We sell parts for 1/5 scale petrol buggies and trucks, and owners want a steering servo strong enough for cars of that weight. Please design a high-torque digital servo that drops into these cars.

1. Volume is 20,000 a year. Works cost should stay under €24, with the arm and all fittings except the mounting screws, which come with the car.
2. At 6 V it must give 1.77 N·m at its peak, turn at 400° a second unloaded, and pull a steering link with 54 N.
3. It must hold 0.5 N·m without a pause in air at 40 °C.
4. It steers 60° each way. A wild command with the linkage off must not damage it.
5. Play at the arm must stay under 1°.
6. It runs from the receiver's 6 V pack through a three-way plug of 2.54 mm pitch, good for 3 A steady and 5 A peak. Commands are pulses of 1 to 2 ms. The receiver sits 130 mm away.
7. The car has four posts, 6.5 mm across with M3 threads, on a 67.6 × 16 mm pattern. There is room for 85 mm of length and 32 mm of width, 42 mm below the post faces and 30 mm above them with the arm on. The lead and the arm's sweep are extra.
8. Owners' arms have a 25-tooth, 8 mm spline, and must fit. Supply one arm, with M3 link points at 27 and 32.5 mm.
9. Mass is 180 g at most, without arm and fittings.
10. It works in dust and grit, and the frame hammers at its mountings.
11. A dealer must be able to change gears with hand tools.

We mould plastics, machine metal, cut gears, work sheet and assemble in house. Our regular suppliers cover castings, extrusions, forgings, sintered parts, rubber, springs, heat treatment, plating and electronics.

---

I start with power. A motor on a fixed voltage gives its most at half speed and half torque, so the output needs 1.77 N·m × 7.0 rad/s ÷ 4 = 3.1 W. If four gear meshes pass 65%, the motor must make 4.8 W. A brushed can 24 mm across and 23.5 mm long, with 16.7 mN·m at stall and 15,000 rpm free, makes 6.6 W. A brushless motor would run cooler, but it needs a three-phase drive, and €24 has to cover motor, sensor, board, bearings and gears. The brushed motor stays, and so does a plain potentiometer as the sensor.

The motor stalls at 4.8 A. I let the board limit it to 4.0 A, inside the plug's 5 A peak, which leaves 13.8 mN·m. The ratio must then be at least 1.77 ÷ (0.0138 × 0.65) = 197.

**Finding 197 to 1 between the posts**

Three meshes would be cheaper than four. In a 32 mm bay the output wheel can be about 28 mm across, or 33 teeth at module 0.8. Against 11 teeth that gives 3:1, and leaves 66:1 for two meshes, about 8:1 each. A wheel of 81 teeth is 33 mm across even at module 0.4, so it does not fit. I take four: 10:50 and 12:54 at module 0.4, 10:34 at 0.6, and 11:29 at 0.8. That makes 201.7:1. The output wheel is 24.2 mm across its tips, and the case can be 29 mm wide.

If every wheel had its own axis, the centres would add up to 54.4 mm, and with the radii of output wheel and motor the train would be 78 mm long. The posts leave 61 mm. So the train folds back and forth between two pins, at 16 and 29.2 mm from the output. The motor stands under the gears, 1.2 mm short of the far pin, so that the first wheel can be dropped in past that pin's post. Laying the motor down would gain no height, as it is as thick as it is long, and would add a right-angle mesh. The sensor hangs beside the motor, under the output gear. All this fits a case 59 × 29 × 52 mm.

**Teeth, pins and bearings at stall**

The last mesh carries 1.77 ÷ 0.0116 = 153 N. Over 6 mm of face that is about 950 MPa of contact stress, so the output gear and the third gear are case-hardened 16MnCr5. The second pinion sees a little over 1,000 MPa at stall and about 600 MPa at 0.6 N·m. I leave it in quenched and tempered 42CrMo4, which can be hobbed and used without heat treatment. That saves money and costs life under long stalls. How much life is left has to be worked out before release; if too little, this pinion must be case-hardened 16MnCr5 too. The first wheel carries only 13.8 mN·m ÷ 2 mm = 6.9 N, so it is acetal, moulded round its steel pinion. That saves cutting 50 teeth and a press fit, and it is quieter at 3,000 rpm.

The gears turn on hardened needle rollers, 2.49 mm thick. Both tooth loads of the third gear put about 84 N on the middle pin's lower bush, 8.6 mm from the last mesh: 720 N·mm on 1.52 mm³ is about 475 MPa, which hardened steel carries. Brass bushes spread the load into the plastic. A bronze liner keeps the hardened third gear off the hardened pin.

The output turns in two 8 × 12 × 3.5 mm ball bearings, 13 mm apart. With the link's 54 N, taken at mid-height of the arm, added to the tooth load, the upper one sees about 130 N and the lower about 150 N, against a static rating near 270 N. The lower bearing sits in the underside of the output gear, on a spigot of the deck. The sensor's shaft rises through that spigot into an acetal spring clip, which leaves no play in the feedback.

For the wild command, a 2.5 mm spring pin in the output wheel meets ribs of the top cover at 90° each way. The board drives to 80° at most. At full torque the pin pushes with 1.77 ÷ 0.0084 = 211 N. The 6 mm brace behind each rib, if it took that alone, would see about 97 MPa. Moist PA6-GF30 breaks near 110 MPa at room temperature and lower when warm, so the brace can't be counted on alone.

**Getting the heat out**

Holding 0.5 N·m takes 1.1 A, which makes 1.5 W in cold windings and about 1.85 W at 80 °C, where copper resists 23% more. An all-plastic case would trap that round the can. So the layer round the motor is aluminium, 23 mm tall, with a bored seat and heat-conducting paste. Its smooth sides have about 3,900 mm²; at 10 W/m²K they run 47 K above the air. Fourteen grooves a side add some 2,800 mm² of flank, but grooves so narrow may help little, and 47 K means 87 °C in 40 °C air. So the bottom cover is aluminium too: its underside adds 1,700 mm² and brings the rise to 33 K.

Round the motor, a die casting would need slides for those grooves and conducts less well than 6063. I use an extrusion, sawn, anodised and then machined. The section must be constant over its height, so the screw channels and the board's bosses run right through, and the grooves are milled across.

The bottom cover needs no slides and is die-cast A380, in a thin coat of black epoxy, as bare metal radiates little. The motor's tags end 0.7 mm above its floor, so a PET sheet is glued there. Its four pads stop 0.2 mm short of the board, so that the rim closes on the case and takes up the heat; a dab of silicone fills each gap and steadies the board.

The gear deck and the top cover are PA6-GF30 mouldings, which suit 20,000 a year and carry bosses, ribs and seats at no extra cost. Everything in them draws along the output axis. Lips locate the layers. The far pin sets the top cover on the gear deck, one hollow dowel clocks it in a slot pointing at that pin, and a second guides. The two mouldings can then shrink unlike without bending the pin.

**Mounting, arm and lead**

The tabs are 3.7 mm thick, with slotted 5.7 mm holes. Rubber grommets take the hammering, and a brass eyelet in each stops the screw from crushing it. The arm is die-cast A380 with cast serrations. A slit and a cross screw clamp it to the spline, so it does not depend on the tightness of a cast fit.

The flat lead runs about 150 mm from the case to the plug. It is bonded into a rubber boot that is squeezed in a notch, so a tug does not reach the solder. Three short wires join the sensor to the board, which lies under the motor with the motor's tags soldered through it.

**Building it**

One bush and the far pin go into the deck; sensor and motor are screwed to it. The aluminium case slides over the pasted motor. Sensor wires and lead are soldered beside the case, then the board is screwed up and the motor's tags soldered. Middle pin, first and second gear, output gear with clip and lower bearing, then third gear follow from above, greased. A chosen shim leaves the output 0.05 mm of end play. The top cover, with its two bushes and the upper bearing, and the bottom cover, with its sheet and silicone, close the stack, and six 40 mm screws from below form their threads in the top cover.

**Check against the brief**

- Cost: not costed, so €24 isn't shown; suppliers' prices and our own work have to be added up before release. Brushed motor, potentiometer, moulded first wheel, unhardened second pinion and extruded case serve it; the aluminium bottom cover and its sheet add to it.
- Peak torque: 0.0138 × 201.7 × 0.65 = 1.81 N·m, or 56 N at 32.5 mm. To be tested, as it rests on the 65% and on cool windings: at 80 °C they pass only 4.8 ÷ 1.23 = 3.9 A. A shortfall would ask for a stronger motor. The board allows the peak for 3 s at a time.
- Speed: 400° a second is 13,450 rpm at the motor. A 13,500 rpm winding would miss it as soon as gear drag took 0.06 mN·m. At 15,000 rpm the output makes 446° a second before drag, which may take 16.7 × (1 − 13,450 ÷ 15,000) = 1.7 mN·m at the motor. To be tested, as the drag isn't measured; more than that would ask for a faster winding still.
- Holding 0.5 N·m: smooth sides and underside have 5,600 mm², and 1.85 W ÷ (0.0056 m² × 10 W/m²K) = 33 K, or 73 °C in 40 °C air. The board holds full current up to 80 °C. To be tested in the bay, as the 5 mm of air left under the cover may carry off less heat. A cut-out would rob a heavy car of its steering at speed, so above 80 °C the board lowers both current limits, to half at 95 °C, and goes on steering. Half leaves 0.9 N·m at the peak and 0.3 N·m lasting. That lives in firmware and is to be tested too.
- Travel: 60° each way is met, with stops at 90°. Whether the ribs survive a wild command, with the rotor's momentum behind the pin, is to be worked out from the rotor's inertia and the share of rib and wall, and then tested. If they fall short, ribs and braces must be thickened.
- Play: tooth gaps give 0.28°, and I estimate 0.8° with bores and pins. To be tested.
- Supply and lead: met for the plug and the length, about 150 mm for a distance of 130 mm. The reading of 1 to 2 ms pulses and the limits of 4.0 A peak and 1.3 A lasting live in firmware and are to be tested.
- Bay: met. 76.6 mm long over the grommets, 29 mm wide, about 37 mm below the post faces and 27 mm above, against 85, 32, 42 and 30 mm. The holes lie on the posts' 67.6 × 16 mm.
- Arm: met for both link points. The spline has 25 teeth on 8 mm; its fit in owners' arms is to be tested.
- Mass: met, 166 g against 180 g, of which the aluminium bottom cover and its sheet are 10 g.
- Dust and shock: lips, boot and a greased shaft gap keep dust out, and grommets soften the mounting. To be tested.
- Gear change: met for the gears above the motor, with a screwdriver for the case and hex keys for the arm. Spare gears must come pressed together, the output gear with its bearing, stop pin and clip. A new output gear may need another shim. The formed plastic threads will not stand endless reopening, and changing the motor, with its pressed-on pinion, needs a soldering iron. For that pinion the need stays open until the buyer says whether an iron will do; if not, the motor's tags must plug into the board.

The servo has no gaskets and is not waterproof, which owners who run in the wet must know.

design.py (build123d, millimetres) builds the pieces and their assembly, and ends with product, the parts list, where each made piece names the folder of its shop programs. Its other words: bodies: what moves as one, the first standing still; joins: how the copies of a body hold; joints: a tree, each at 0 in the pose drawn; flexible: thin and springy; stops: copies that meet at the end of a range; couples: gears, screws, belts and cables; cables: drawn only; order: each copy with the way it comes from, and how far; show: about six seconds of the product at work; beside: lies by the product; yearly: how many are made in a year; spec: the ratings, loads, sizes and flows of such a product; drives: what moves each axis; tools: tool points with their payload. Part 1 of 2:

FILE: design.py
"""Large-scale digital steering servo: 59 x 29 x 52, 1.77 N m and 400 degrees a second at 6 V."""
import math

from build123d import *


UP = (Align.CENTER, Align.CENTER, Align.MIN)
DOWN = (Align.CENTER, Align.CENTER, Align.MAX)

# The case: four layers, each drawn from the middle of its own underside
LENGTH, WIDTH, CORNER_R = 59, 29, 3
BOTTOM_H, MIDDLE_H, DECK_H, COVER_H = 4, 23, 8, 17
Z_MIDDLE = BOTTOM_H
Z_DECK = Z_MIDDLE + MIDDLE_H
Z_COVER = Z_DECK + DECK_H
DRAFT, SEAM_DRAFT, LIP_DRAFT = 1, 0.6, 3  # the outer walls that meet at a seam take the smallest angle
EDGE_R, LEAD_IN, SEAM = 0.25, 0.3, 0.2  # the mouldings' rims are bevelled at each seam
WALL, INNER_R, FLOOR_R = 1.5, 0.5, 0.4
LIP_T, LIP_H, LIP_PLAY = 0.9, 1.2, 0.1  # lips that locate one layer in the next
END_LIP, SHORT_LIP, LONG_LIP, CASE_LIP = (-8, 8), (-23, -10.5), (-3, 23), (-18.5, -10.5)  # from, to along the wall

# Gear train: module, pinion's teeth, wheel's teeth, backlash; 201.7 : 1 in all
MESH_1, MESH_2, MESH_3, MESH_4 = (0.4, 10, 50, 0.08), (0.4, 12, 54, 0.05), (0.6, 10, 34, 0.03), (0.8, 11, 29, 0.035)
PRESSURE_ANGLE, SHIFT, PINION_BACKLASH = 20, 0.4, 0.01  # pinions are shifted out, wheels in; the wheel takes the rest of the backlash
OUTPUT_X = -15.5
MIDDLE_X = OUTPUT_X + MESH_4[0] * sum(MESH_4[1:3]) / 2
FAR_X = MIDDLE_X + MESH_2[0] * sum(MESH_2[1:3]) / 2
MOTOR_X = MIDDLE_X + MESH_1[0] * sum(MESH_1[1:3]) / 2  # nearer than the far pin, so that the first wheel passes that pin's post
TRAVEL, COMMAND_LIMIT, STEERING = 90, 80, 60  # degrees each way: to the stops, the most that is driven, and in steering
STALL_NM, LASTING_NM, SPEED = 1.77, 0.6, 400

# Case screws, from below
SCREW_D, SCREW_L, SCREW_HEAD_D, SCREW_HEAD_H = 2, 40, 3.5, 1.4
SCREW_CLEAR_D, SCREW_PILOT_D, SCREW_BOSS_D = 2.4, 1.7, 4
CORNER_X, SCREW_Y, MID_SCREW_X = LENGTH / 2 - CORNER_R, WIDTH / 2 - CORNER_R, -6.8
SCREWS = [(x, side * SCREW_Y) for x in (-CORNER_X, MID_SCREW_X, CORNER_X) for side in (-1, 1)]
DOWELS = [(side * CORNER_X, side * SCREW_Y) for side in (-1, 1)]  # hollow, round two of the screws: they align the cover's seats with the deck's
DOWEL_H, DOWEL_BORE, DOWEL_SEAT_D, DOWEL_SEAT_H = 1.6, 2.2, 4.02, 1.9
# The far pin sets the cover on the deck. The dowel beside it only guides; the other clocks the cover in a slot that points at that pin
DOWEL_GUIDE_D, DOWEL_FLOAT = 4.24, 0.2  # the guide's seat, and the slot's travel each way: they take up unlike shrinkage

# Top cover
TAB_Z, TAB_T, TAB_SPAN, TAB_W = 4, 3.7, 76.4, 27.8
MOUNT_PITCH_X, MOUNT_PITCH_Y, MOUNT_D, MOUNT_SLOT = 67.6, 16, 5.7, 4
RIB_W, RIB_ROOT_H, RIB_TIP_H = 2.1, 2.8, 0.5
SHOULDER_Z, STEP = 12.7, 0.8
RISE_R, RISE_W, RISE_END_X, RISE_CORNER_R, RISE_BLEND_R, LOBE_R, LOBE_BLEND_R = 13.8, 26, 16.9, 2, 4, 8.3, 0.5
BOSS_D, BOSS_H, CROWN_D, CROWN_H, SHAFT_HOLE_D = 19, 2.2, 15, 0.5, 8.2
LABEL_X, LABEL_L, LABEL_W, LABEL_T, LABEL_R, LABEL_GAP = 7.7, 12.4, 19.8, 0.2, 0.5, 0.2
BEARING_BOSS_D, BUSH_BOSS_D, WEB_T = 15.4, 8, 1
STOP_RIB_T, STOP_RIB_IN, STOP_BRACE_L, STOP_RIB_GAP = 1.6, 6.6, 6, 0.7  # inner end from the axis, gap over the wheel
COVER_SEAT_D = 11.94  # grips the upper bearing all round

# Gear deck
DECK_FLOOR_Z, DECK_BOSS_Z, SPIGOT_SHOULDER_D, SPIGOT_BORE_D, MOTOR_PILOT_D = 1, 5, 9.2, 4.4, 6.1
HOOD_D, HOOD_ROOF_Z, HOOD_ROOF_T, PIN_POST_D, POST_BORE, DECK_BOSS_D = 8.6, 8.6, 1.8, 5.6, 2.47, 6
WHEEL_ROOM = 0.4  # round the first wheel's tips
SHUT_OFF_DRAFT = 4  # of the hood's bore beside its window, where the mould's halves shut on each other
DECK_FOOT_D = 4.2  # round each case screw, under the floor
SENSOR_BOSS_D, SENSOR_PILOT_D, DECK_RIB_T, DECK_RIB_H = 4.4, 1.7, 1.2, 5

# Middle case
GROOVES, GROOVE_PITCH, GROOVE_W, GROOVE_DEPTH = 14, 1.5, 0.7, 0.9
STICKER_D, STICKER_T, STICKER_Z = 8, 0.1, 13.8
MIDDLE_WALL, SEAT_PLAY, SEAT_STOCK, SEAT_WALL, SEAT_MOUTH, SEAT_HORN_X = 2, 0.1, 0.25, 1.6, 16.4, 9
PORT_D, PORT_BOSS_D, PORT_MOUTH, PROFILE_R = 2.4, 5, 1.8, 0.4  # open screw channels
BOARD_SCREWS = [(-20.5, side * 8.5) for side in (-1, 1)]
BOARD_BOSS_D, BOARD_SCREW_L, BOARD_THREAD_L, BOARD_DRILL_D, BOARD_DRILL_L = 4, 6, 6, 1.6, 7.5

# Bottom cover
BOTTOM_EDGE_R, HEAD_MOUTH_D = 1, 5.1  # the mouths of the counterbores nick the rounded edge
BOTTOM_FLOOR_T, HEAD_ROOM_D, HEAD_ROOM_H, HEAD_BOSS_D, BOARD_PAD_D = 1.4, 3.9, 1.7, 6, 2.4
BOARD_PADS = [(x, y) for x in (4, 20.5) for y in (-9.7, 9.7)]  # they steady the board under the wall of the motor's seat
CAST_DRAFT, CAST_FOOT_R, PAD_GAP = 2, 0.3, 0.2  # silicone fills the gap, so that the rim closes on the case and takes up its heat
COVER_SHEET = (51, 11.6), (35.6, 21.2)  # two rectangles make the insulator on the floor
DIMPLE_D, DIMPLE_DEPTH = 4.6, 0.3  # room for the heads of the board's screws

# Lead, boot and plug
WIRE_D, LEAD_Z, LEAD_BEND_R = 1.5, 6, 4.6
BOOT_SLOT = (3 * WIRE_D - 0.3, WIRE_D - 0.2)  # grips the lead
COLLAR_W, COLLAR_H, COLLAR_T, COLLAR_R, SLEEVE_L = 7.8, 4.2, 2.2, 1, 4.8
SLEEVE_ROOT, SLEEVE_TIP = (7, 3.4), (5.9, 3)  # fuller at the root, so that its wall fills
NOTCH_W, NOTCH_H, BOOT_SQUEEZE = 6.2, 3.6, 0.2
BOOT_FLANGE_W, BOOT_FLANGE_H, BOOT_FLANGE_T = 10.4, 7, 1.4  # behind the wall on all four sides of the notch
PLUG_L, PLUG_W, PLUG_H, PLUG_PITCH, PLUG_KEY = 14.5, 7.9, 2.7, 2.54, 0.7  # JR three-way receiver plug
PLUG_GRIP_L, PLUG_GRIP_H, PLUG_WINDOW, PLUG_MOUTH, CONTACT_W, CONTACT_L = 1.6, 0.6, (3, 1.5), 0.9, 1.7, 11.5

# Bought drive parts
MOTOR_D, MOTOR_L, MOTOR_BOSS_D, MOTOR_BOSS_H, MOTOR_TAIL_H = 24, 23.5, 6, 1.4, 1.5
MOTOR_SHAFT_D, MOTOR_SHAFT_L, MOTOR_SCREW_Y, MOTOR_THREAD_L = 2, 7.2, 7.5, 3
MOTOR_KNURL_D, MOTOR_TAG_Y, MOTOR_TAG = 2.04, 6.5, (1.2, 0.4, 2.4)
SMALL_SCREW_D, MOTOR_SCREW_L, PAN_HEAD_D, PAN_HEAD_H = 2, 4, 4, 1.6
SENSOR_W, SENSOR_H, SENSOR_EAR_Y, SENSOR_EAR_W, SENSOR_EAR_T = 12, 4, 8.3, 4.6, 0.8
SENSOR_NOSE_D, SENSOR_NOSE_H, SENSOR_SHAFT_D, SENSOR_TAG, SENSOR_PITCH = 4.2, 1.5, 3.4, (0.4, 1, 2.5), 2.54
SENSOR_FLAT_Y, SENSOR_FLAT_L = 1, 3.2  # one flat, which faces +y at the middle of the track
SENSOR_TAG_X, SENSOR_SCREW_D, SENSOR_SCREW_L = -4.5, 2.2, 6.5
BEARING_BORE, BEARING_D, BEARING_W = 8, 12, 3.5  # MR128ZZ
GEAR_SEAT_D, JOURNAL_D, SPIGOT_D = 11.99, 7.99, 7.99  # outer rings are pressed in; inner rings slide, so that closing the case spares the balls
INNER_RING_D, SHIELD_D, SHIELD_DEPTH, RING_GAP = 9.3, 10.9, 0.15, 0.1
SHIM_BORE, SHIM_D, SHIM_T = 8.05, 10, 0.25  # chosen from 0.1 to 0.4, to leave the output 0.05 of end play at most
PIN_D, MIDDLE_PIN_L, FAR_PIN_L = 2.49, 21.8, 13.8  # 2.5 needle rollers of the smallest gauge
STOP_PIN_D, STOP_PIN_L, STOP_PIN_WALL, STOP_PIN_SLOT = 2.5, 8, 0.5, 0.2

# Gears and bushes
GEAR_BORE, SECOND_BORE = 2.52, 2.53  # the second pinion's closes by 0.01 as it is pressed into its wheel
PRESS, KNURL_PRESS = 0.02, 0.03  # between ground faces, and over a straight knurl
LINER_PLAY = 0.03  # for retaining compound; the third wheel's press fit takes 0.01 of it
END_PLAY, OUTPUT_PLAY, BREAK, HUB_R = 0.1, 0.05, 0.2, 0.5
BUSH_D, BUSH_L, BUSH_BORE, BUSH_PROUD = 5, 2.6, 2.5, 0.4
MOTOR_PINION_W = 3
FIRST_PINION_L, FIRST_WHEEL_W, FIRST_WEB_T, FIRST_WEB_D = 5.4, 2, 1.2, (10, 16)
SECOND_WHEEL_W, SECOND_HUB_D, SECOND_HUB_H, SECOND_CUP_D, SECOND_CUP_H = 2.5, 12, 8.9, 9.4, 5.7
SECOND_SHANK_D, SECOND_PINION_W = 4.5, 4.2
THIRD_PINION_W, THIRD_SHANK_D, THIRD_WHEEL_W, LINER_D = 6.7, 7, 3.5, 4
OUTPUT_HUB_D, OUTPUT_HUB_H, OUTPUT_WHEEL_W, OUTPUT_SHOULDER_D = 14, 2.2, 6, 9.2
RELIEF_H, STOP_PIN_R, STOP_PIN_OUT = 0.4, 8.4, 3.5
SOCKET_L, SOCKET_DEPTH, SOCKET_FRONT, SOCKET_FRONT_R, SOCKET_BACK, SOCKET_BACK_R = 9, 2.8, 2.7, 1.6, 2.4, 3  # unlike corners: the coupler fits one way
COUPLER_H, COUPLER_GRIP, COUPLER_FLAT_L, COUPLER_LEG_X = 2.6, 0.1, 4, 3.4
LEAF_T, LEAF_ROOT_T, LEAF_BEND = 0.8, 0.9, 0.2  # the coupler's spring is moulded that far into the sensor's shaft; it presses with 8 N, and lets the shaft slide at 3 N
LEAF_INNER_R, LEAF_OUTER_R, LEAF_TIP_X, LEAF_SLIT_W, LEAF_SLIT_L = 1.5, 1.9, 0.6, 0.8, 2.5

SPLINE_D, SPLINE_TEETH, SPLINE_MODULE, SPLINE_SHIFT, SPLINE_ANGLE, SPLINE_PROUD, SPLINE_CHAMFER = 7.95, 25, 0.3, -0.2, 25, 5.5, 0.5
SPLINE_BACKLASH, SPLINE_L, HOB_D = 0.05, 4.5, 16  # full depth so far; then the grooves run out inside the cover, above the bearing
HORN_THREAD_D, HORN_THREAD_L, TAP_DRILL_D, TAP_DRILL_L, COUNTERSINK_D = 3, 8, 2.5, 10, 4.2

# Board and insulator
BOARD_L, BOARD_W, BOARD_T, BOARD_NOTCH_D, INSULATOR_T = 52.4, 22.4, 1, 6.6, 0.25
LEAD_PAD_X, LEAD_PAD_PITCH, LEAD_HOLE_D, BOARD_HOLE_D = -15.3, 2.8, 1.1, 2.2
SENSOR_PAD_X, SENSOR_PAD_Y, SENSOR_HOLE_D, SENSOR_WIRE_D, TAG_HOLE_D = -16.2, -8, 0.8, 0.8, 1.6
SLACK_X, SLACK_Y, SLACK_Z = -12, 7, 15
INSULATOR_D, INSULATOR_HOLE_D = 22, 3

# Horn
HORN_HUB_R, HORN_TIP_R, HORN_T, HORN_HOLES, HORN_DRAFT, HORN_EDGE_R = 8, 5.2, 5.5, (27, 32.5), 3, 0.5
HORN_H, HORN_CONE_D, HORN_CBORE_D, HORN_CBORE_DEPTH, HORN_BORE_D = 7, (14.4, 10.4), 8.4, 1.4, 3.4
SCALLOP_D, SCALLOP_Y = 6, 8.8
HORN_SEAT_D, HORN_SEAT_DEPTHS, HORN_RIM, HORN_WEB_DEPTH = 7.4, (0.8, 1.8), 1.6, 1.2
CLAMP_X, CLAMP_Z, CLAMP_R, CLAMP_HALF, CLAMP_NOSE, SLIT_W = -6.2, 3.5, 3.3, 3.6, (6, 1.9), 0.7
CLAMP_SCREW_D, CLAMP_SCREW_L, CLAMP_CLEAR_D, CLAMP_HEAD_ROOM_D = 2.6, 10, 2.8, 4.8
CLAMP_SEAT = CLAMP_SCREW_L - CLAMP_NOSE[0]  # from the slit to the head, so that the tip ends flush
HORN_SOCKET_DEPTH, HORN_SOCKET_TIP_D, HORN_SOCKET_ROOT_D, HORN_MOUTH_D, HORN_SOCKET_DRAFT = 4.2, 8.1, 7, 8.5, 1

# Grommets, eyelets and loose screws
GROMMET_L, GROMMET_W, GROMMET_FLANGE_T, GROMMET_R, GROMMET_OFFSET, GROMMET_HOLE_D, GROMMET_RIB_W = 8, 12, 1.6, 1, 0.5, 3.3, 1.6
EYELET_D, EYELET_BORE, EYELET_L, EYELET_FLANGE_D, EYELET_FLANGE_T = 3.5, 3.05, 7, 5.6, 0.4
FLANGE_SCREW_L, FLANGE_D, FLANGE_T, FLANGE_HEAD_D, FLANGE_HEAD_H = 8, 7, 0.6, 5.5, 3
SPARE_SCREW_L, SPARE_HEAD_D, SPARE_HEAD_H, CAP_HEAD_D, CAP_HEAD_H = 10, 5.6, 2.4, 4.5, 2.6

# Heights above the floor, worked up the stack
Z_MOTOR = Z_DECK + DECK_FLOOR_Z  # the deck's underside, on which motor and sensor bear
Z_BOSS = Z_DECK + DECK_BOSS_Z
Z_DECK_BUSH = Z_BOSS + BUSH_PROUD - BUSH_L
Z_MOTOR_PINION = Z_MOTOR + MOTOR_SHAFT_L - MOTOR_PINION_W
Z_FIRST = Z_BOSS + BUSH_PROUD + END_PLAY
Z_THIRD = Z_FIRST + FIRST_PINION_L + END_PLAY
Z_THIRD_WHEEL = Z_THIRD + THIRD_PINION_W
Z_GEAR_TOP = Z_THIRD_WHEEL + THIRD_WHEEL_W
Z_SECOND = Z_GEAR_TOP - SECOND_PINION_W - SECOND_HUB_H
Z_SECOND_PINION = Z_SECOND + SECOND_CUP_H
Z_POST = Z_SECOND_PINION - 2 * END_PLAY
Z_COVER_BUSH = Z_GEAR_TOP + END_PLAY
Z_PIN_TOP = Z_COVER_BUSH + BUSH_L - 3 * END_PLAY
Z_OUTPUT = Z_THIRD - OUTPUT_HUB_H
Z_OUTPUT_WHEEL_TOP = Z_OUTPUT + OUTPUT_HUB_H + OUTPUT_WHEEL_W
Z_TOP_BEARING = Z_GEAR_TOP + 0.6
Z_JOURNAL = Z_TOP_BEARING - OUTPUT_PLAY - SHIM_T
Z_SOCKET_TOP = Z_OUTPUT + BEARING_W + RELIEF_H + SOCKET_DEPTH
Z_SPLINE_TOP = Z_COVER + COVER_H + BOSS_H + CROWN_H + SPLINE_PROUD
Z_BOARD = Z_MIDDLE - BOARD_T  # screwed up against the middle case
Z_SENSOR_EAR = Z_MOTOR - SENSOR_H
SPLINE = (SPLINE_MODULE, SPLINE_TEETH, SPLINE_SHIFT, SPLINE_BACKLASH)
JOURNAL_L = Z_TOP_BEARING + BEARING_W - Z_JOURNAL
OUTPUT_H = Z_SPLINE_TOP - Z_OUTPUT
MOUNTS = [(i * MOUNT_PITCH_X / 2, j * MOUNT_PITCH_Y / 2) for i in (-1, 1) for j in (-1, 1)]
LEAD_PADS = [(LEAD_PAD_X, k * LEAD_PAD_PITCH) for k in (1, 0, -1)]  # ground, supply, signal
SENSOR_PADS = [(SENSOR_PAD_X + k * SENSOR_PITCH, SENSOR_PAD_Y) for k in range(3)]  # 3.3 V, wiper, ground
MOTOR_PADS = [(MOTOR_X, side * MOTOR_TAG_Y) for side in (1, -1)]


def pinion_of(mesh):
    return mesh[0], mesh[1], SHIFT, PINION_BACKLASH


def wheel_of(mesh):
    return mesh[0], mesh[2], -SHIFT, mesh[3] - PINION_BACKLASH


def tip_d(module, teeth, shift, backlash=0):
    return module * (teeth + 2 + 2 * shift)


def polar(radius, degrees):
    return radius * math.cos(math.radians(degrees)), radius * math.sin(math.radians(degrees))


def level(z):
    return Plane.XY.offset(z)


def gear_outline(module, teeth, shift, backlash, angle=PRESSURE_ANGLE, z=0):
    """Involute teeth, 2.25 modules deep, with one tooth on +x."""
    alpha, pitch_r = math.radians(angle), module * teeth / 2
    base_r, tip_r = pitch_r * math.cos(alpha), tip_d(module, teeth, shift) / 2
    root_r = tip_r - 2.25 * module
    thickness = module * (math.pi / 2 + 2 * shift * math.tan(alpha)) - backlash

    def half_tooth(r):
        roll = math.acos(min(base_r / r, 1))
        return math.degrees(thickness / 2 / pitch_r + math.tan(alpha) - alpha - math.tan(roll) + roll)

    start_r = max(base_r, root_r)
    radii = [start_r + (tip_r - start_r) * share for share in (0, 0.15, 0.4, 0.7, 1)]
    with BuildSketch(level(z)) as outline:
        with BuildLine():
            for k in range(teeth):
                middle, following = k * 360 / teeth, (k + 1) * 360 / teeth
                for side in (-1, 1):
                    Spline([polar(r, middle + side * half_tooth(r)) for r in radii])
                    if root_r < base_r:
                        Line(polar(root_r, middle + side * half_tooth(root_r)), polar(base_r, middle + side * half_tooth(base_r)))
                ThreePointArc([polar(tip_r, middle + side * half_tooth(tip_r)) for side in (-1, 0, 1)])
                ThreePointArc([polar(root_r, a) for a in (middle + half_tooth(root_r), (middle + following) / 2, following - half_tooth(root_r))])
        make_face()
    return outline.sketch


def case_outline(z, inset=0):
    with BuildSketch(level(z)) as outline:
        RectangleRounded(LENGTH - 2 * inset, WIDTH - 2 * inset, max(CORNER_R - inset, 0.5))
    return outline.sketch


def rise_outline(z, inset=0):
    """The raised part of the top cover: round over the output gear, flat over the third, a lobe over the second."""
    end = RISE_END_X - inset
    with BuildSketch(level(z)) as outline:
        with Locations((OUTPUT_X, 0)):
            Circle(RISE_R - inset)
            Rectangle(end - OUTPUT_X, RISE_W - 2 * inset, align=(Align.MIN, Align.CENTER))
        with Locations((FAR_X, 0)):
            Circle(LOBE_R - inset)
        at_end = lambda: [v for v in outline.vertices() if abs(v.X - end) < 0.01]
        fillet([v for v in at_end() if abs(v.Y) > LOBE_R], RISE_CORNER_R - inset)
        fillet([v for v in at_end() if abs(v.Y) < LOBE_R], LOBE_BLEND_R)
        fillet([v for v in outline.vertices() if OUTPUT_X < v.X < 0 and abs(v.Y) > LOBE_R], RISE_BLEND_R)
    return outline.sketch


def lips_outline(z, wall, sides, ends):
    """Lips that stand just inside a wall of that thickness: stretches along both sides, and at the ends named."""
    inset = wall + LIP_PLAY + LIP_T / 2
    with BuildSketch(level(z)) as outline:
        for start, stop in sides:
            with Locations([((start + stop) / 2, side * (WIDTH / 2 - inset)) for side in (-1, 1)]):
                Rectangle(stop - start, LIP_T)
        with Locations([(end * (LENGTH / 2 - inset), 0) for end in ends]):
            Rectangle(LIP_T, END_LIP[1] - END_LIP[0])
    return outline.sketch


def bosses_outline(z, diameter):
    """A boss round each case screw, run into the walls beside it."""
    reach = CORNER_R - 1
    with BuildSketch(level(z)) as outline:
        for x, y in SCREWS:
            with Locations((x, y)):
                Circle(diameter / 2)
                Rectangle(diameter, reach, align=(Align.CENTER, Align.MIN if y > 0 else Align.MAX))
                if x != MID_SCREW_X:
                    Rectangle(reach, diameter, align=(Align.MIN if x > 0 else Align.MAX, Align.CENTER))
    return outline.sketch


def room_outline(z, wall, boss_d, motor=False):
    """The room inside a layer of the case, between its screw bosses."""
    bosses = bosses_outline(0, boss_d)
    with BuildSketch(level(z)) as outline:
        Rectangle(LENGTH - 2 * wall, WIDTH - 2 * wall)
        add(bosses, mode=Mode.SUBTRACT)
        if motor:
            with Locations((MOTOR_X, 0)):
                Circle(MOTOR_D / 2 + WHEEL_ROOM)
        fillet(sharp_corners(outline), INNER_R)
    return outline.sketch


def edges_at(part, z):
    return part.edges().filter_by(lambda e: abs(e.bounding_box().min.Z - z) + abs(e.bounding_box().max.Z - z) < 0.001)


def rim_at(part, z, diameter):
    return edges_at(part, z).filter_by(GeomType.CIRCLE).filter_by(lambda e: abs(2 * e.radius - diameter) < 0.001)


def sharp_corners(sketch):
    """The vertices at which an outline turns by more than a few degrees."""
    def heading(edge, vertex):
        return edge.tangent_at(0 if (edge @ 0 - Vector(vertex)).length < 0.001 else 1)

    meeting = [(v, [e for e in sketch.edges() if v in e.vertices()]) for v in sketch.vertices()]
    return [v for v, (a, b) in meeting if abs(heading(a, v).dot(heading(b, v))) < 0.99]


def hanging(outline, depth, taper, radius=0):
    """A prism that narrows downward from its outline, with that radius round its foot."""
    z = outline.vertices()[0].Z
    with BuildPart() as prism:
        extrude(outline, depth, taper=taper)
        if radius:
            fillet(edges_at(prism, z + depth), radius)
        mirror(about=level(z), mode=Mode.REPLACE)
    return prism.part


def drafted(diameter, height, degrees=DRAFT):
    """The radius that is left of a round face after that height of draft."""
    return diameter / 2 - height * math.tan(math.radians(degrees))


def make_top_cover():
    lid_z, ledge_z, ceiling = SHOULDER_Z + STEP, COVER_H - STEP, COVER_H - WALL
    seat_z, bush_z = Z_TOP_BEARING - Z_COVER, Z_COVER_BUSH - Z_COVER
    stop_z = Z_OUTPUT_WHEEL_TOP + STOP_RIB_GAP - Z_COVER
    with BuildPart() as inside:
        extrude(room_outline(0, WALL, SCREW_BOSS_D), lid_z - WALL, taper=SEAM_DRAFT)
        extrude(rise_outline(lid_z - WALL, WALL), ceiling - lid_z + WALL, taper=DRAFT)
        fillet(edges_at(inside, ceiling), FLOOR_R)
        add(hanging(bosses_outline(ceiling, SCREW_BOSS_D + 2 * LEAD_IN), ceiling - lid_z + WALL, DRAFT), mode=Mode.SUBTRACT)
        # Bosses for the upper bearing and the two pin bushes, with a web between them
        with Locations((OUTPUT_X, 0, seat_z)):
            Cone(drafted(BEARING_BOSS_D, ceiling - seat_z), BEARING_BOSS_D / 2, ceiling - seat_z, align=UP, mode=Mode.SUBTRACT)
        with Locations([(x, 0, bush_z + BUSH_PROUD) for x in (MIDDLE_X, FAR_X)]):
            Cone(drafted(BUSH_BOSS_D, BUSH_L), BUSH_BOSS_D / 2, BUSH_L, align=UP, mode=Mode.SUBTRACT)
        with BuildSketch(level(ceiling), mode=Mode.PRIVATE) as web:
            with Locations((OUTPUT_X, 0)):
                Rectangle(FAR_X - OUTPUT_X, WEB_T, align=(Align.MIN, Align.CENTER))
        add(hanging(web.sketch, ceiling - seat_z - BUSH_PROUD, DRAFT), mode=Mode.SUBTRACT)
        # Two ribs stop the output gear's pin, each with a brace behind it
        lean = (ceiling - (Z_OUTPUT_WHEEL_TOP + STOP_PIN_OUT - Z_COVER)) * math.tan(math.radians(DRAFT))
        with BuildSketch(level(ceiling), mode=Mode.PRIVATE) as stops:
            with Locations([(OUTPUT_X + STOP_PIN_D / 2 - lean, side * (STOP_RIB_IN + WIDTH / 2) / 2) for side in (-1, 1)]):
                Rectangle(STOP_RIB_T, WIDTH / 2 - STOP_RIB_IN, align=(Align.MIN, Align.CENTER))
            with Locations([(OUTPUT_X + STOP_PIN_D / 2 - lean, side * STOP_PIN_R) for side in (-1, 1)]):
                Rectangle(STOP_BRACE_L, STOP_RIB_T, align=(Align.MIN, Align.CENTER))
        add(hanging(stops.sketch, ceiling - stop_z, DRAFT), mode=Mode.SUBTRACT)
    with BuildPart() as tabs:
        with BuildSketch(level(TAB_Z)):
            RectangleRounded(TAB_SPAN, TAB_W, CORNER_R)
        extrude(amount=TAB_T, taper=DRAFT)
        with Locations([(x, y, TAB_Z) for x, y in MOUNTS]):
            Cone(MOUNT_D / 2, drafted(MOUNT_D, -TAB_T), TAB_T, align=UP, mode=Mode.SUBTRACT)
        with BuildSketch(level(TAB_Z + TAB_T), mode=Mode.PRIVATE) as slots:
            with Locations([(math.copysign(TAB_SPAN / 2, x), y) for x, y in MOUNTS]):
                Rectangle(TAB_SPAN - MOUNT_PITCH_X, MOUNT_SLOT)
        add(hanging(slots.sketch, TAB_T, DRAFT), mode=Mode.SUBTRACT)
    with BuildPart() as ribs:
        tab_top, tip = TAB_Z + TAB_T, drafted(TAB_SPAN, TAB_T)
        with BuildSketch(level(tab_top)):
            Rectangle(2 * tip, RIB_W)
        extrude(amount=RIB_ROOT_H + 1, taper=DRAFT)
        with BuildSketch(Plane.XZ):
            Polygon((-tip, tab_top), (tip, tab_top), (tip, tab_top + RIB_TIP_H), (LENGTH / 2 - WALL / 2, tab_top + RIB_ROOT_H + 0.2),
                    (WALL / 2 - LENGTH / 2, tab_top + RIB_ROOT_H + 0.2), (-tip, tab_top + RIB_TIP_H), align=None)
        extrude(amount=RIB_W, both=True, mode=Mode.INTERSECT)
    with BuildPart() as cover:
        add(hanging(case_outline(TAB_Z), TAB_Z, SEAM_DRAFT))
        chamfer(edges_at(cover, 0), SEAM)
        extrude(case_outline(TAB_Z), SHOULDER_Z - TAB_Z, taper=SEAM_DRAFT)
        extrude(case_outline(SHOULDER_Z, STEP + 0.1), STEP, taper=DRAFT)
        fillet(edges_at(cover, lid_z), EDGE_R)
        fillet(edges_at(cover, SHOULDER_Z).filter_by(lambda e: abs(e.center().X) > CORNER_X + 2.5 or abs(e.center().Y) > SCREW_Y + 2.5 or e.length > 4 and e.geom_type != GeomType.LINE), EDGE_R)
        extrude(rise_outline(SHOULDER_Z - EDGE_R), ledge_z - SHOULDER_Z + EDGE_R, taper=DRAFT)
        fillet(edges_at(cover, ledge_z), EDGE_R)
        extrude(rise_outline(ledge_z, STEP), STEP, taper=DRAFT)
        fillet(edges_at(cover, COVER_H), EDGE_R)
        with Locations((OUTPUT_X, 0, COVER_H)):
            Cone(BOSS_D / 2, drafted(BOSS_D, BOSS_H), BOSS_H, align=UP)
        fillet(edges_at(cover, COVER_H + BOSS_H), EDGE_R)
        with Locations((OUTPUT_X, 0, COVER_H + BOSS_H)):
            Cone(CROWN_D / 2, drafted(CROWN_D, CROWN_H), CROWN_H, align=UP)
        fillet(edges_at(cover, COVER_H + BOSS_H + CROWN_H), EDGE_R)
        add([tabs.part, ribs.part])
        with BuildSketch(level(COVER_H)):
            with Locations((LABEL_X, 0)):
                RectangleRounded(LABEL_L + 2 * LABEL_GAP, LABEL_W + 2 * LABEL_GAP, LABEL_R + LABEL_GAP)
        extrude(amount=-LABEL_T, mode=Mode.SUBTRACT)
        add(inside.part, mode=Mode.SUBTRACT)
        # Bearing seat, relieved over the inner ring; bush seats; pilots for the case screws, two of them in hollow dowels
        with Locations((OUTPUT_X, 0, seat_z)):
            Cylinder(COVER_SEAT_D / 2, BEARING_W, align=UP, mode=Mode.SUBTRACT)
            Cone(COVER_SEAT_D / 2 + LEAD_IN, COVER_SEAT_D / 2, LEAD_IN, align=UP, mode=Mode.SUBTRACT)
            Cylinder(SHIELD_D / 2, BEARING_W + RELIEF_H, align=UP, mode=Mode.SUBTRACT)
            Cylinder(SHAFT_HOLE_D / 2, COVER_H, align=UP, mode=Mode.SUBTRACT)
        with Locations([(x, 0, bush_z + BUSH_PROUD) for x in (MIDDLE_X, FAR_X)]):
            Cylinder(BUSH_D / 2, BUSH_L - BUSH_PROUD, align=UP, mode=Mode.SUBTRACT)
            Cone(BUSH_D / 2 + LEAD_IN, BUSH_D / 2, LEAD_IN, align=UP, mode=Mode.SUBTRACT)
        with Locations(DOWELS):
            Cylinder(SCREW_BOSS_D / 2, DOWEL_H, align=DOWN)
        chamfer(edges_at(cover, -DOWEL_H), LEAD_IN)
        with Locations(DOWELS):
            Cylinder(DOWEL_BORE / 2, DOWEL_H, align=DOWN, mode=Mode.SUBTRACT)
        with Locations(SCREWS):
            Cone(SCREW_PILOT_D / 2, drafted(SCREW_PILOT_D, lid_z - WALL, SEAM_DRAFT), lid_z - WALL, align=UP, mode=Mode.SUBTRACT)
            Cone(DOWEL_BORE / 2, drafted(SCREW_PILOT_D, 2), LEAD_IN, align=UP, mode=Mode.SUBTRACT)
    return cover.part


def hood_bore():
    """The motor's pilot, and the room for its pinion above, which narrows faster from the sill of the hood's window."""
    sill_r = drafted(MOTOR_PILOT_D, DECK_BOSS_Z - DECK_FLOOR_Z, SEAM_DRAFT)
    window_h = HOOD_ROOF_Z - DECK_BOSS_Z
    with BuildPart() as bore:
        with Locations((MOTOR_X, 0, DECK_BOSS_Z)):
            Cone(MOTOR_PILOT_D / 2, sill_r, DECK_BOSS_Z - DECK_FLOOR_Z, align=DOWN)
            Cone(sill_r, drafted(2 * sill_r, window_h, SHUT_OFF_DRAFT), window_h, align=UP)
    return bore.part


def make_gear_deck():
    floor, shoulder = DECK_FLOOR_Z + WALL, Z_OUTPUT - Z_DECK
    boss_top, post_top, collar_top = Z_BOSS - Z_DECK, Z_POST - Z_DECK, Z_SECOND - WHEEL_ROOM - Z_DECK
    wheel_d = tip_d(*wheel_of(MESH_1))
    sensor_screws = [(OUTPUT_X, side * SENSOR_EAR_Y) for side in (-1, 1)]
    with BuildPart() as uprights:
        # Shoulder of the lower bearing, braced to both walls
        with Locations((OUTPUT_X, 0, floor)):
            Cone(drafted(SPIGOT_SHOULDER_D, floor - shoulder), SPIGOT_SHOULDER_D / 2, shoulder - floor, align=UP)
        with BuildSketch(level(floor)):
            with Locations((OUTPUT_X, 0)):
                Rectangle(DECK_RIB_T, WIDTH - 2 * WALL)
        extrude(amount=DECK_RIB_H, taper=DRAFT)
        with Locations([(x, y, floor) for x, y in sensor_screws]):
            Cone(SENSOR_BOSS_D / 2, drafted(SENSOR_BOSS_D, boss_top - floor), boss_top - floor, align=UP)
        # The hood over the motor pinion carries the far pin's post, and is cut back round the first wheel
        with Locations((FAR_X, 0, floor)):
            Cone(HOOD_D / 2, drafted(HOOD_D, HOOD_ROOF_Z + HOOD_ROOF_T - floor), HOOD_ROOF_Z + HOOD_ROOF_T - floor, align=UP)
        with Locations((MOTOR_X, 0, floor)):
            Cone(HOOD_D / 2, drafted(HOOD_D, collar_top - floor), collar_top - floor, align=UP)
        with Locations((MIDDLE_X, 0, boss_top)):
            Cone(wheel_d / 2 + WHEEL_ROOM, drafted(wheel_d + 2 * WHEEL_ROOM, -DECK_H), DECK_H, align=UP, mode=Mode.SUBTRACT)
        with Locations((FAR_X, 0, HOOD_ROOF_Z)):
            Cone(PIN_POST_D / 2, drafted(PIN_POST_D, post_top - HOOD_ROOF_Z), post_top - HOOD_ROOF_Z, align=UP)
        # Boss of the middle pin, with a web to the bearing's shoulder and the hood
        with Locations((MIDDLE_X, 0, floor)):
            Cone(BUSH_BOSS_D / 2, drafted(BUSH_BOSS_D, boss_top - floor), boss_top - floor, align=UP)
        with BuildSketch(level(floor)):
            with Locations((OUTPUT_X, 0)):
                Rectangle(FAR_X - OUTPUT_X, WEB_T, align=(Align.MIN, Align.CENTER))
        extrude(amount=boss_top - floor - BUSH_PROUD, taper=DRAFT)
    with BuildPart() as deck:
        add(hanging(case_outline(DECK_H), DECK_H, SEAM_DRAFT))
        chamfer(edges_at(deck, 0) + edges_at(deck, DECK_H), SEAM)
        add(hanging(room_outline(DECK_H, WALL + LIP_PLAY + LIP_T, DECK_BOSS_D), DECK_H - floor, DRAFT, FLOOR_R), mode=Mode.SUBTRACT)
        extrude(room_outline(0, CORNER_R, DECK_FOOT_D, motor=True), DECK_FLOOR_Z, taper=DRAFT, mode=Mode.SUBTRACT)
        extrude(lips_outline(DECK_H, WALL, (SHORT_LIP, LONG_LIP), (-1, 1)), LIP_H, taper=LIP_DRAFT)
        add(hanging(lips_outline(0, MIDDLE_WALL, (CASE_LIP,), (-1, 1)), LIP_H, LIP_DRAFT))
        chamfer(edges_at(deck, DECK_H + LIP_H) + edges_at(deck, -LIP_H), BREAK)
        add(uprights.part)
        # Spigot of the lower bearing; the sensor's shaft comes up through it
        with Locations((OUTPUT_X, 0, shoulder)):
            Cylinder(SPIGOT_D / 2, BEARING_W, align=UP)
        chamfer(edges_at(deck, shoulder + BEARING_W), LEAD_IN)
        with Locations((OUTPUT_X, 0, DECK_FLOOR_Z)):
            bore_l = shoulder + BEARING_W - DECK_FLOOR_Z
            Cone(SPIGOT_BORE_D / 2, drafted(SPIGOT_BORE_D, bore_l), bore_l, align=UP, mode=Mode.SUBTRACT)
        # Under the floor: the sensor's screw bosses, the motor's pilot and its screw holes
        with Locations([(x, y, DECK_FLOOR_Z - SENSOR_H) for x, y in sensor_screws]):
            Cone(drafted(SENSOR_BOSS_D, SENSOR_H), SENSOR_BOSS_D / 2, SENSOR_H, align=UP)
            Cylinder(SENSOR_PILOT_D / 2, SENSOR_SCREW_L + 0.5, align=UP, mode=Mode.SUBTRACT)
        add(hood_bore(), mode=Mode.SUBTRACT)
        with Locations([(MOTOR_X, side * MOTOR_SCREW_Y, DECK_FLOOR_Z) for side in (-1, 1)]):
            Cylinder(SCREW_CLEAR_D / 2, WALL, align=UP, mode=Mode.SUBTRACT)
        # Seats of the bush, the two pins and the cover's dowels
        with Locations((MIDDLE_X, 0, boss_top)):
            Cylinder(BUSH_D / 2, Z_BOSS - Z_DECK_BUSH, align=DOWN, mode=Mode.SUBTRACT)
            Cone(BUSH_D / 2, BUSH_D / 2 + LEAD_IN, LEAD_IN, align=DOWN, mode=Mode.SUBTRACT)
            Cylinder(BUSH_BORE / 2 + END_PLAY, Z_BOSS - Z_PIN_TOP + MIDDLE_PIN_L, align=DOWN, mode=Mode.SUBTRACT)
        with Locations((FAR_X, 0, post_top)):
            Cylinder(POST_BORE / 2, Z_POST - Z_PIN_TOP + FAR_PIN_L, align=DOWN, mode=Mode.SUBTRACT)
            Cone(POST_BORE / 2, POST_BORE / 2 + BREAK, BREAK, align=DOWN, mode=Mode.SUBTRACT)
        with BuildSketch(level(DECK_H)):
            with Locations(DOWELS[0]):
                SlotCenterToCenter(2 * DOWEL_FLOAT, DOWEL_SEAT_D, rotation=math.degrees(math.atan2(SCREW_Y, CORNER_X + FAR_X)))
            with Locations(DOWELS[1]):
                Circle(DOWEL_GUIDE_D / 2)
        extrude(amount=-DOWEL_SEAT_H, mode=Mode.SUBTRACT)
        # The case screws have their full clearance at the holes' narrow end
        with Locations(SCREWS):
            Cone(drafted(SCREW_CLEAR_D, -DECK_H, SEAM_DRAFT), SCREW_CLEAR_D / 2, DECK_H, align=UP, mode=Mode.SUBTRACT)
    return deck.part


def middle_section():
    """The extruded section: a thin box with a round seat for the motor, six open screw channels and two bosses for the board."""
    ports = bosses_outline(0, PORT_BOSS_D)
    with BuildSketch() as room:
        Rectangle(LENGTH - 2 * MIDDLE_WALL, WIDTH - 2 * MIDDLE_WALL)
        add(ports, mode=Mode.SUBTRACT)
        with BuildSketch(mode=Mode.SUBTRACT):
            for x, y in BOARD_SCREWS:
                with Locations((x, y)):
                    Circle(BOARD_BOSS_D / 2)
                    Rectangle(MIDDLE_WALL, WIDTH, align=(Align.CENTER, Align.MIN if y > 0 else Align.MAX))
            with Locations((MOTOR_X, 0)):
                Circle(MOTOR_D / 2 + SEAT_WALL)
                with Locations((SEAT_HORN_X, 0)):
                    Rectangle(LENGTH, WIDTH, align=(Align.MIN, Align.CENTER), mode=Mode.SUBTRACT)
        with Locations((MOTOR_X, 0)):
            Circle(MOTOR_D / 2 - SEAT_STOCK)
            Rectangle(SEAT_HORN_X + 1, SEAT_MOUTH, align=(Align.MIN, Align.CENTER))
        for x, y in SCREWS:
            inward = math.degrees(math.atan2(-y, 0 if x == MID_SCREW_X else -math.copysign(abs(y), x)))
            with Locations((x, y)):
                Circle(PORT_D / 2)
                Rectangle(PORT_BOSS_D / 2 + 0.2, PORT_MOUTH, rotation=inward, align=(Align.MIN, Align.CENTER))
        fillet(sharp_corners(room), PROFILE_R)
    with BuildSketch() as section:
        RectangleRounded(LENGTH, WIDTH, CORNER_R)
        add(room.sketch, mode=Mode.SUBTRACT)
    return section.sketch


def make_middle_case():
    with BuildPart() as case:
        extrude(middle_section(), MIDDLE_H)
        with Locations((MOTOR_X, 0, MIDDLE_H)):
            Hole((MOTOR_D + SEAT_PLAY) / 2)
            Cone((MOTOR_D + SEAT_PLAY) / 2, (MOTOR_D + SEAT_PLAY) / 2 + LEAD_IN, LEAD_IN, align=DOWN, mode=Mode.SUBTRACT)
        # Cooling grooves, straight through the corners
        with BuildSketch(Plane.YZ):
            with Locations((0, MIDDLE_H / 2)):
                with GridLocations(WIDTH, GROOVE_PITCH, 2, GROOVES):
                    Rectangle(2 * GROOVE_DEPTH, GROOVE_W)
        extrude(amount=LENGTH / 2, both=True, mode=Mode.SUBTRACT)
        # Notch for the boot
        with BuildSketch(Plane.YZ.offset(-LENGTH / 2)):
            Rectangle(NOTCH_W, 2 * NOTCH_H)
        extrude(amount=MIDDLE_WALL, mode=Mode.SUBTRACT)
        # Tapped holes for the board
        with Locations(BOARD_SCREWS):
            Cylinder(BOARD_DRILL_D / 2, BOARD_DRILL_L, align=UP, mode=Mode.SUBTRACT)
            Cylinder(SMALL_SCREW_D / 2, BOARD_THREAD_L, align=UP, mode=Mode.SUBTRACT)
    return case.part


def make_bottom_cover():
    """Die-cast, to give off the motor's heat; its screw holes are drilled."""
    with BuildSketch(level(BOTTOM_H)) as flange_room:
        with Locations((MIDDLE_WALL - LENGTH / 2, 0)):
            RectangleRounded(2 * BOOT_FLANGE_T, BOOT_FLANGE_W + 2 * INNER_R, INNER_R, align=(Align.MIN, Align.CENTER))
    with BuildPart() as cover:
        add(hanging(case_outline(BOTTOM_H), BOTTOM_H, DRAFT))
        fillet(edges_at(cover, 0), BOTTOM_EDGE_R)
        chamfer(edges_at(cover, BOTTOM_H), SEAM)
        add(hanging(room_outline(BOTTOM_H, CORNER_R, HEAD_BOSS_D), BOTTOM_H - BOTTOM_FLOOR_T, CAST_DRAFT, CAST_FOOT_R), mode=Mode.SUBTRACT)
        # The wall is thinned to the case's, and led in between the boot's flanges
        add(hanging(flange_room.sketch, BOTTOM_H - BOTTOM_FLOOR_T - FLOOR_R, DRAFT), mode=Mode.SUBTRACT)
        chamfer(edges_at(cover, BOTTOM_H).filter_by(Axis.Y).filter_by(lambda e: abs(e.center().X + LENGTH / 2 - MIDDLE_WALL) < 0.01), LEAD_IN)
        extrude(lips_outline(BOTTOM_H, MIDDLE_WALL, (CASE_LIP,), (1,)), LIP_H, taper=LIP_DRAFT)
        chamfer(edges_at(cover, BOTTOM_H + LIP_H), BREAK)
        with Locations([(x, y, BOTTOM_FLOOR_T) for x, y in BOARD_PADS]):
            Cone(BOARD_PAD_D / 2, drafted(BOARD_PAD_D, Z_BOARD, CAST_DRAFT), Z_BOARD - PAD_GAP - BOTTOM_FLOOR_T, align=UP)
        with Locations([(x, y, BOTTOM_FLOOR_T) for x, y in BOARD_SCREWS]):
            Cylinder(DIMPLE_D / 2, DIMPLE_DEPTH, align=DOWN, mode=Mode.SUBTRACT)
        with Locations(SCREWS):
            Cone(HEAD_ROOM_D / 2, drafted(HEAD_ROOM_D, HEAD_ROOM_H, CAST_DRAFT), HEAD_ROOM_H, align=UP, mode=Mode.SUBTRACT)
            Cone(HEAD_MOUTH_D / 2, SCREW_CLEAR_D / 2, (HEAD_MOUTH_D - SCREW_CLEAR_D) / 2, align=UP, mode=Mode.SUBTRACT)
            Cylinder(SCREW_CLEAR_D / 2, BOTTOM_H, align=UP, mode=Mode.SUBTRACT)
    return cover.part


def make_label():
    with BuildPart() as label:
        with BuildSketch():
            RectangleRounded(LABEL_L, LABEL_W, LABEL_R)
        extrude(amount=LABEL_T)
    return label.part


def make_sticker():
    with BuildPart() as sticker:
        Cylinder(STICKER_D / 2, STICKER_T, align=UP)
    return sticker.part


def make_boot():
    """From the case's outer face, along the lead's centre line. Its neck is squeezed in the notch, and its flanges pinch the wall."""
    with BuildPart() as boot:
        with BuildSketch(Plane.YZ.offset(-COLLAR_T)):
            RectangleRounded(*SLEEVE_ROOT, 0.5)
        with BuildSketch(Plane.YZ.offset(-COLLAR_T - SLEEVE_L)):
            RectangleRounded(*SLEEVE_TIP, 0.5)
        loft()
        with BuildSketch(Plane.YZ):
            RectangleRounded(COLLAR_W, COLLAR_H, COLLAR_R)
        extrude(amount=-COLLAR_T)
        with BuildSketch(Plane.YZ):
            with Locations((0, Z_MIDDLE - LEAD_Z)):
                Rectangle(NOTCH_W + 2 * BOOT_SQUEEZE, NOTCH_H + BOOT_SQUEEZE, align=(Align.CENTER, Align.MIN))
        extrude(amount=MIDDLE_WALL)
        with BuildSketch(Plane.YZ.offset(MIDDLE_WALL - BOOT_SQUEEZE)):
            RectangleRounded(BOOT_FLANGE_W, BOOT_FLANGE_H, COLLAR_R)
        extrude(amount=BOOT_FLANGE_T)
        with BuildSketch(Plane.YZ):
            SlotOverall(*BOOT_SLOT)
        extrude(amount=COLLAR_T + SLEEVE_L, both=True, mode=Mode.SUBTRACT)
    return boot.part


def bore_section(diameter, length):
    """Half the section of a bore with both mouths broken, for a revolve about z."""
    with BuildSketch(Plane.XZ) as section:
        r = diameter / 2
        Polygon((0, 0), (r + BREAK, 0), (r, BREAK), (r, length - BREAK), (r + BREAK, length), (0, length), align=None)
    return section.sketch


def make_motor_pinion():
    with BuildPart() as pinion:
        extrude(gear_outline(*pinion_of(MESH_1)), MOTOR_PINION_W)
        revolve(bore_section(MOTOR_SHAFT_D, MOTOR_PINION_W), Axis.Z, mode=Mode.SUBTRACT)
    return pinion.part


def make_first_pinion():
    with BuildPart() as pinion:
        extrude(gear_outline(*pinion_of(MESH_2)), FIRST_PINION_L)
        revolve(bore_section(GEAR_BORE, FIRST_PINION_L), Axis.Z, mode=Mode.SUBTRACT)
    return pinion.part


def make_first_wheel():
    """Moulded round the foot of the first pinion, whose teeth key it."""
    recess = (FIRST_WHEEL_W - FIRST_WEB_T) / 2
    hub_r, rim_r = (d / 2 for d in FIRST_WEB_D)
    with BuildPart() as wheel:
        extrude(gear_outline(*wheel_of(MESH_1)), FIRST_WHEEL_W)
        extrude(gear_outline(*pinion_of(MESH_2)), FIRST_WHEEL_W, mode=Mode.SUBTRACT)
        with BuildSketch(Plane.XZ):
            for face, way in ((0, 1), (FIRST_WHEEL_W, -1)):
                Polygon((hub_r, face), (rim_r, face), (rim_r - recess, face + way * recess), (hub_r + recess, face + way * recess), align=None)
        revolve(axis=Axis.Z, mode=Mode.SUBTRACT)
    return wheel.part

def make_second_wheel():
    """Its raised hub is hollow, and covers the deck's hood."""
    with BuildPart() as wheel:
        extrude(gear_outline(*wheel_of(MESH_2)), SECOND_WHEEL_W)
        Cylinder(SECOND_HUB_D / 2, SECOND_HUB_H, align=UP)
        chamfer(edges_at(wheel, SECOND_HUB_H), LEAD_IN)
        Cylinder(SECOND_CUP_D / 2, SECOND_CUP_H, align=UP, mode=Mode.SUBTRACT)
        fillet(rim_at(wheel, SECOND_WHEEL_W, SECOND_HUB_D) + rim_at(wheel, SECOND_CUP_H, SECOND_CUP_D), HUB_R)
        Cylinder(SECOND_SHANK_D / 2, SECOND_HUB_H, align=UP, mode=Mode.SUBTRACT)
        with Locations((0, 0, SECOND_HUB_H)):
            Cone(SECOND_SHANK_D / 2, SECOND_SHANK_D / 2 + LEAD_IN, LEAD_IN, align=DOWN, mode=Mode.SUBTRACT)
    return wheel.part


def make_second_pinion():
    """Its shank is knurled, and bites into the softer wheel."""
    shank = SECOND_HUB_H - SECOND_CUP_H
    with BuildPart() as pinion:
        Cylinder((SECOND_SHANK_D + KNURL_PRESS) / 2, shank, align=UP)
        chamfer(edges_at(pinion, 0), BREAK)
        extrude(gear_outline(*pinion_of(MESH_3), z=shank), SECOND_PINION_W)
        revolve(bore_section(SECOND_BORE, shank + SECOND_PINION_W), Axis.Z, mode=Mode.SUBTRACT)
    return pinion.part


def make_third_pinion():
    length = THIRD_PINION_W + THIRD_WHEEL_W
    with BuildPart() as pinion:
        Cylinder((THIRD_SHANK_D + PRESS) / 2, length, align=UP)
        chamfer(edges_at(pinion, length), LEAD_IN)
        extrude(gear_outline(*pinion_of(MESH_4)), THIRD_PINION_W)
        revolve(bore_section(LINER_D, length), Axis.Z, mode=Mode.SUBTRACT)
    return pinion.part


def make_third_liner():
    """The bronze bush on which the hardened third gear turns. It slips in and is bonded, so that its bore stays as reamed."""
    length = THIRD_PINION_W + THIRD_WHEEL_W
    with BuildPart() as liner:
        Cylinder((LINER_D - LINER_PLAY) / 2, length, align=UP)
        chamfer(liner.edges().filter_by(GeomType.CIRCLE), BREAK)
        revolve(bore_section(GEAR_BORE, length), Axis.Z, mode=Mode.SUBTRACT)
    return liner.part


def make_third_wheel():
    with BuildPart() as wheel:
        extrude(gear_outline(*wheel_of(MESH_3)), THIRD_WHEEL_W)
        revolve(bore_section(THIRD_SHANK_D, THIRD_WHEEL_W), Axis.Z, mode=Mode.SUBTRACT)
    return wheel.part


def socket_outline(grip=0):
    """The output gear's socket for the coupler, or the coupler's outline, which is larger by its grip."""
    with BuildSketch() as outline:
        with Locations((0, (SOCKET_BACK - SOCKET_FRONT) / 2)):
            Rectangle(SOCKET_L + grip, SOCKET_FRONT + SOCKET_BACK + grip)
        fillet(outline.vertices().group_by(Axis.Y)[0], SOCKET_FRONT_R + grip / 2)
        fillet(outline.vertices().group_by(Axis.Y)[-1], SOCKET_BACK_R + grip / 2)
    return outline.sketch


def make_output_gear():
    seat, full = Z_JOURNAL - Z_OUTPUT, OUTPUT_H - SPLINE_L
    root_r = tip_d(*SPLINE) / 2 - 2.25 * SPLINE_MODULE
    with BuildPart() as spline:
        extrude(gear_outline(*SPLINE, angle=SPLINE_ANGLE, z=seat), OUTPUT_H - seat)
        # The grooves run out along the hob's rim
        with BuildSketch(Plane.XZ):
            with Locations((0, seat)):
                Rectangle(OUTPUT_SHOULDER_D / 2, full - seat, align=(Align.MIN, Align.MIN))
            with Locations((root_r - 0.01 + HOB_D / 2, full)):
                Circle(HOB_D / 2, mode=Mode.SUBTRACT)
        revolve(axis=Axis.Z)
        with BuildSketch(Plane.XZ):
            Polygon((0, seat), (SPLINE_D / 2, seat), (SPLINE_D / 2, OUTPUT_H - SPLINE_CHAMFER), (SPLINE_D / 2 - SPLINE_CHAMFER, OUTPUT_H), (0, OUTPUT_H), align=None)
        revolve(axis=Axis.Z, mode=Mode.INTERSECT)
    with BuildPart() as gear:
        Cylinder(OUTPUT_HUB_D / 2, OUTPUT_HUB_H, align=UP)
        Cylinder(OUTPUT_SHOULDER_D / 2, seat, align=UP)
        Cylinder(JOURNAL_D / 2, seat + JOURNAL_L, align=UP)
        extrude(gear_outline(*wheel_of(MESH_4), z=OUTPUT_HUB_H), OUTPUT_WHEEL_W)
        fillet(rim_at(gear, OUTPUT_HUB_H, OUTPUT_HUB_D) + rim_at(gear, OUTPUT_HUB_H + OUTPUT_WHEEL_W, OUTPUT_SHOULDER_D), HUB_R)
        add(spline.part)
        # Seat of the lower bearing, relieved over its inner ring, and the socket of the sensor's coupler
        Cylinder(GEAR_SEAT_D / 2, BEARING_W, align=UP, mode=Mode.SUBTRACT)
        Cone(GEAR_SEAT_D / 2 + LEAD_IN, GEAR_SEAT_D / 2, LEAD_IN, align=UP, mode=Mode.SUBTRACT)
        Cylinder(SHIELD_D / 2, BEARING_W + RELIEF_H, align=UP, mode=Mode.SUBTRACT)
        extrude(socket_outline(), BEARING_W + RELIEF_H + SOCKET_DEPTH, mode=Mode.SUBTRACT)
        fillet(edges_at(gear, Z_SOCKET_TOP - Z_OUTPUT), HUB_R)
        # The horn screw's hole is blind, and lets no dirt into the gears
        with Locations((0, 0, OUTPUT_H)):
            Hole(TAP_DRILL_D / 2, TAP_DRILL_L)
            CounterSinkHole(HORN_THREAD_D / 2, COUNTERSINK_D / 2, HORN_THREAD_L, counter_sink_angle=90)
        with Locations((-STOP_PIN_R, 0, OUTPUT_HUB_H)):
            Cylinder(STOP_PIN_D / 2, OUTPUT_WHEEL_W, align=UP, mode=Mode.SUBTRACT)
    return gear.part


def make_sensor_coupler():
    """A clip whose two legs wedge in the output gear. A leaf curls round the sensor's shaft and presses its flat on the back: one way in, no lost motion, and no thrust."""
    leaf_y, leaf_x = LEAF_BEND - SENSOR_SHAFT_D / 2, -COUPLER_FLAT_L / 2
    front, slit_x = leaf_y - LEAF_T, leaf_x - LEAF_ROOT_T
    with BuildSketch() as window:
        Polygon((leaf_x, SENSOR_FLAT_Y), (leaf_x, leaf_y), (LEAF_TIP_X, leaf_y), (LEAF_TIP_X, front), (COUPLER_LEG_X, front), (COUPLER_LEG_X, leaf_y),
                (-leaf_x, SENSOR_FLAT_Y), align=None)
        fillet(window.vertices().group_by(Axis.X)[0].sort_by(Axis.Y)[0], LEAF_INNER_R)
        fillet(window.vertices().group_by(Axis.Y)[-1], FLOOR_R)
    with BuildPart() as coupler:
        extrude(socket_outline(COUPLER_GRIP), COUPLER_H)
        chamfer(edges_at(coupler, COUPLER_H), HUB_R)
        with Locations((0, front)):
            Box(2 * SOCKET_L, SOCKET_L, COUPLER_H, align=(Align.CENTER, Align.MAX, Align.MIN), mode=Mode.SUBTRACT)
        # A slit parts the leaf from the leg beside it
        with BuildSketch():
            with Locations((slit_x - LEAF_SLIT_W / 2, front)):
                SlotOverall(2 * LEAF_SLIT_L, LEAF_SLIT_W, rotation=90)
            with Locations((slit_x, front)):
                Rectangle(LEAF_OUTER_R, LEAF_OUTER_R, align=(Align.MIN, Align.MIN))
            with Locations((slit_x + LEAF_OUTER_R, front + LEAF_OUTER_R)):
                Circle(LEAF_OUTER_R, mode=Mode.SUBTRACT)
        extrude(amount=COUPLER_H, mode=Mode.SUBTRACT)
        extrude(window.sketch, COUPLER_H, mode=Mode.SUBTRACT)
        chamfer(edges_at(coupler, 0).filter_by(Axis.X).filter_by(lambda e: abs(e.center().Y) < SENSOR_SHAFT_D / 2), LEAD_IN)
    return coupler.part


def make_pin_bush():
    """Its outside is knurled, and bites into the moulding."""
    with BuildPart() as bush:
        Cylinder((BUSH_D + KNURL_PRESS) / 2, BUSH_L, align=UP)
        chamfer(bush.edges().filter_by(GeomType.CIRCLE), BREAK)
        revolve(bore_section(BUSH_BORE, BUSH_L), Axis.Z, mode=Mode.SUBTRACT)
    return bush.part


def board_outline():
    notches = bosses_outline(0, BOARD_NOTCH_D)
    with BuildSketch() as outline:
        Rectangle(BOARD_L, BOARD_W)
        add(notches, mode=Mode.SUBTRACT)
    return outline.sketch


def make_control_board():
    with BuildPart() as board:
        extrude(board_outline(), BOARD_T)
        for pads, diameter in ((LEAD_PADS, LEAD_HOLE_D), (SENSOR_PADS, SENSOR_HOLE_D), (MOTOR_PADS, TAG_HOLE_D), (BOARD_SCREWS, BOARD_HOLE_D)):
            with Locations(pads):
                Hole(diameter / 2)
    return board.part


def make_insulator():
    """Under the motor's end, with a hole for each tag."""
    with BuildPart() as sheet:
        Cylinder(INSULATOR_D / 2, INSULATOR_T, align=UP)
        with Locations((0, MOTOR_TAG_Y), (0, -MOTOR_TAG_Y)):
            Hole(INSULATOR_HOLE_D / 2)
    return sheet.part


def make_cover_insulator():
    """On the bottom cover's floor, clear of its bosses and pads and of the heads of the board's screws."""
    bosses = bosses_outline(0, HEAD_BOSS_D + 4 * FLOOR_R)
    with BuildPart() as sheet:
        with BuildSketch():
            for size in COVER_SHEET:
                Rectangle(*size)
            add(bosses, mode=Mode.SUBTRACT)
            with Locations(BOARD_PADS):
                Circle(BOARD_PAD_D / 2 + CAST_FOOT_R, mode=Mode.SUBTRACT)
        extrude(amount=INSULATOR_T)
    return sheet.part


def horn_outline(z, inset=0):
    hub_r, tip_r = HORN_HUB_R - inset, HORN_TIP_R - inset
    flank = 90 - math.degrees(math.asin((HORN_HUB_R - HORN_TIP_R) / HORN_HOLES[1]))
    (hub_x, hub_y), (tip_x, tip_y) = polar(hub_r, flank), polar(tip_r, flank)
    tip_x += HORN_HOLES[1]
    with BuildSketch(level(z)) as outline:
        with BuildLine():
            ThreePointArc((hub_x, hub_y), (-hub_r, 0), (hub_x, -hub_y))
            Line((hub_x, -hub_y), (tip_x, -tip_y))
            ThreePointArc((tip_x, -tip_y), (HORN_HOLES[1] + tip_r, 0), (tip_x, tip_y))
            Line((tip_x, tip_y), (hub_x, hub_y))
        make_face()
    return outline.sketch


def horn_web_outline(z):
    inner = horn_outline(0, HORN_RIM)
    with BuildSketch(level(z)) as outline:
        add(inner)
        Circle(HORN_HUB_R, mode=Mode.SUBTRACT)
        with Locations([(x, 0) for x in HORN_HOLES]):
            Circle(HORN_SEAT_D / 2 + HORN_RIM, mode=Mode.SUBTRACT)
        fillet(outline.vertices(), 0.8)
    return outline.sketch


def horn_socket_outline(z):
    """The serrations that take the output spline; they widen toward the mouth by their draft."""
    draft = (HORN_SOCKET_DEPTH / 2 - z) * math.tan(math.radians(HORN_SOCKET_DRAFT))
    corners = ((HORN_SOCKET_TIP_D, -0.08), (HORN_SOCKET_TIP_D, 0.08), (HORN_SOCKET_ROOT_D, 0.37), (HORN_SOCKET_ROOT_D, 0.63))
    with BuildSketch(level(z)) as outline:
        Polygon([polar(d / 2 + draft, (k + share) * 360 / SPLINE_TEETH) for k in range(SPLINE_TEETH) for d, share in corners], align=None)
    return outline.sketch
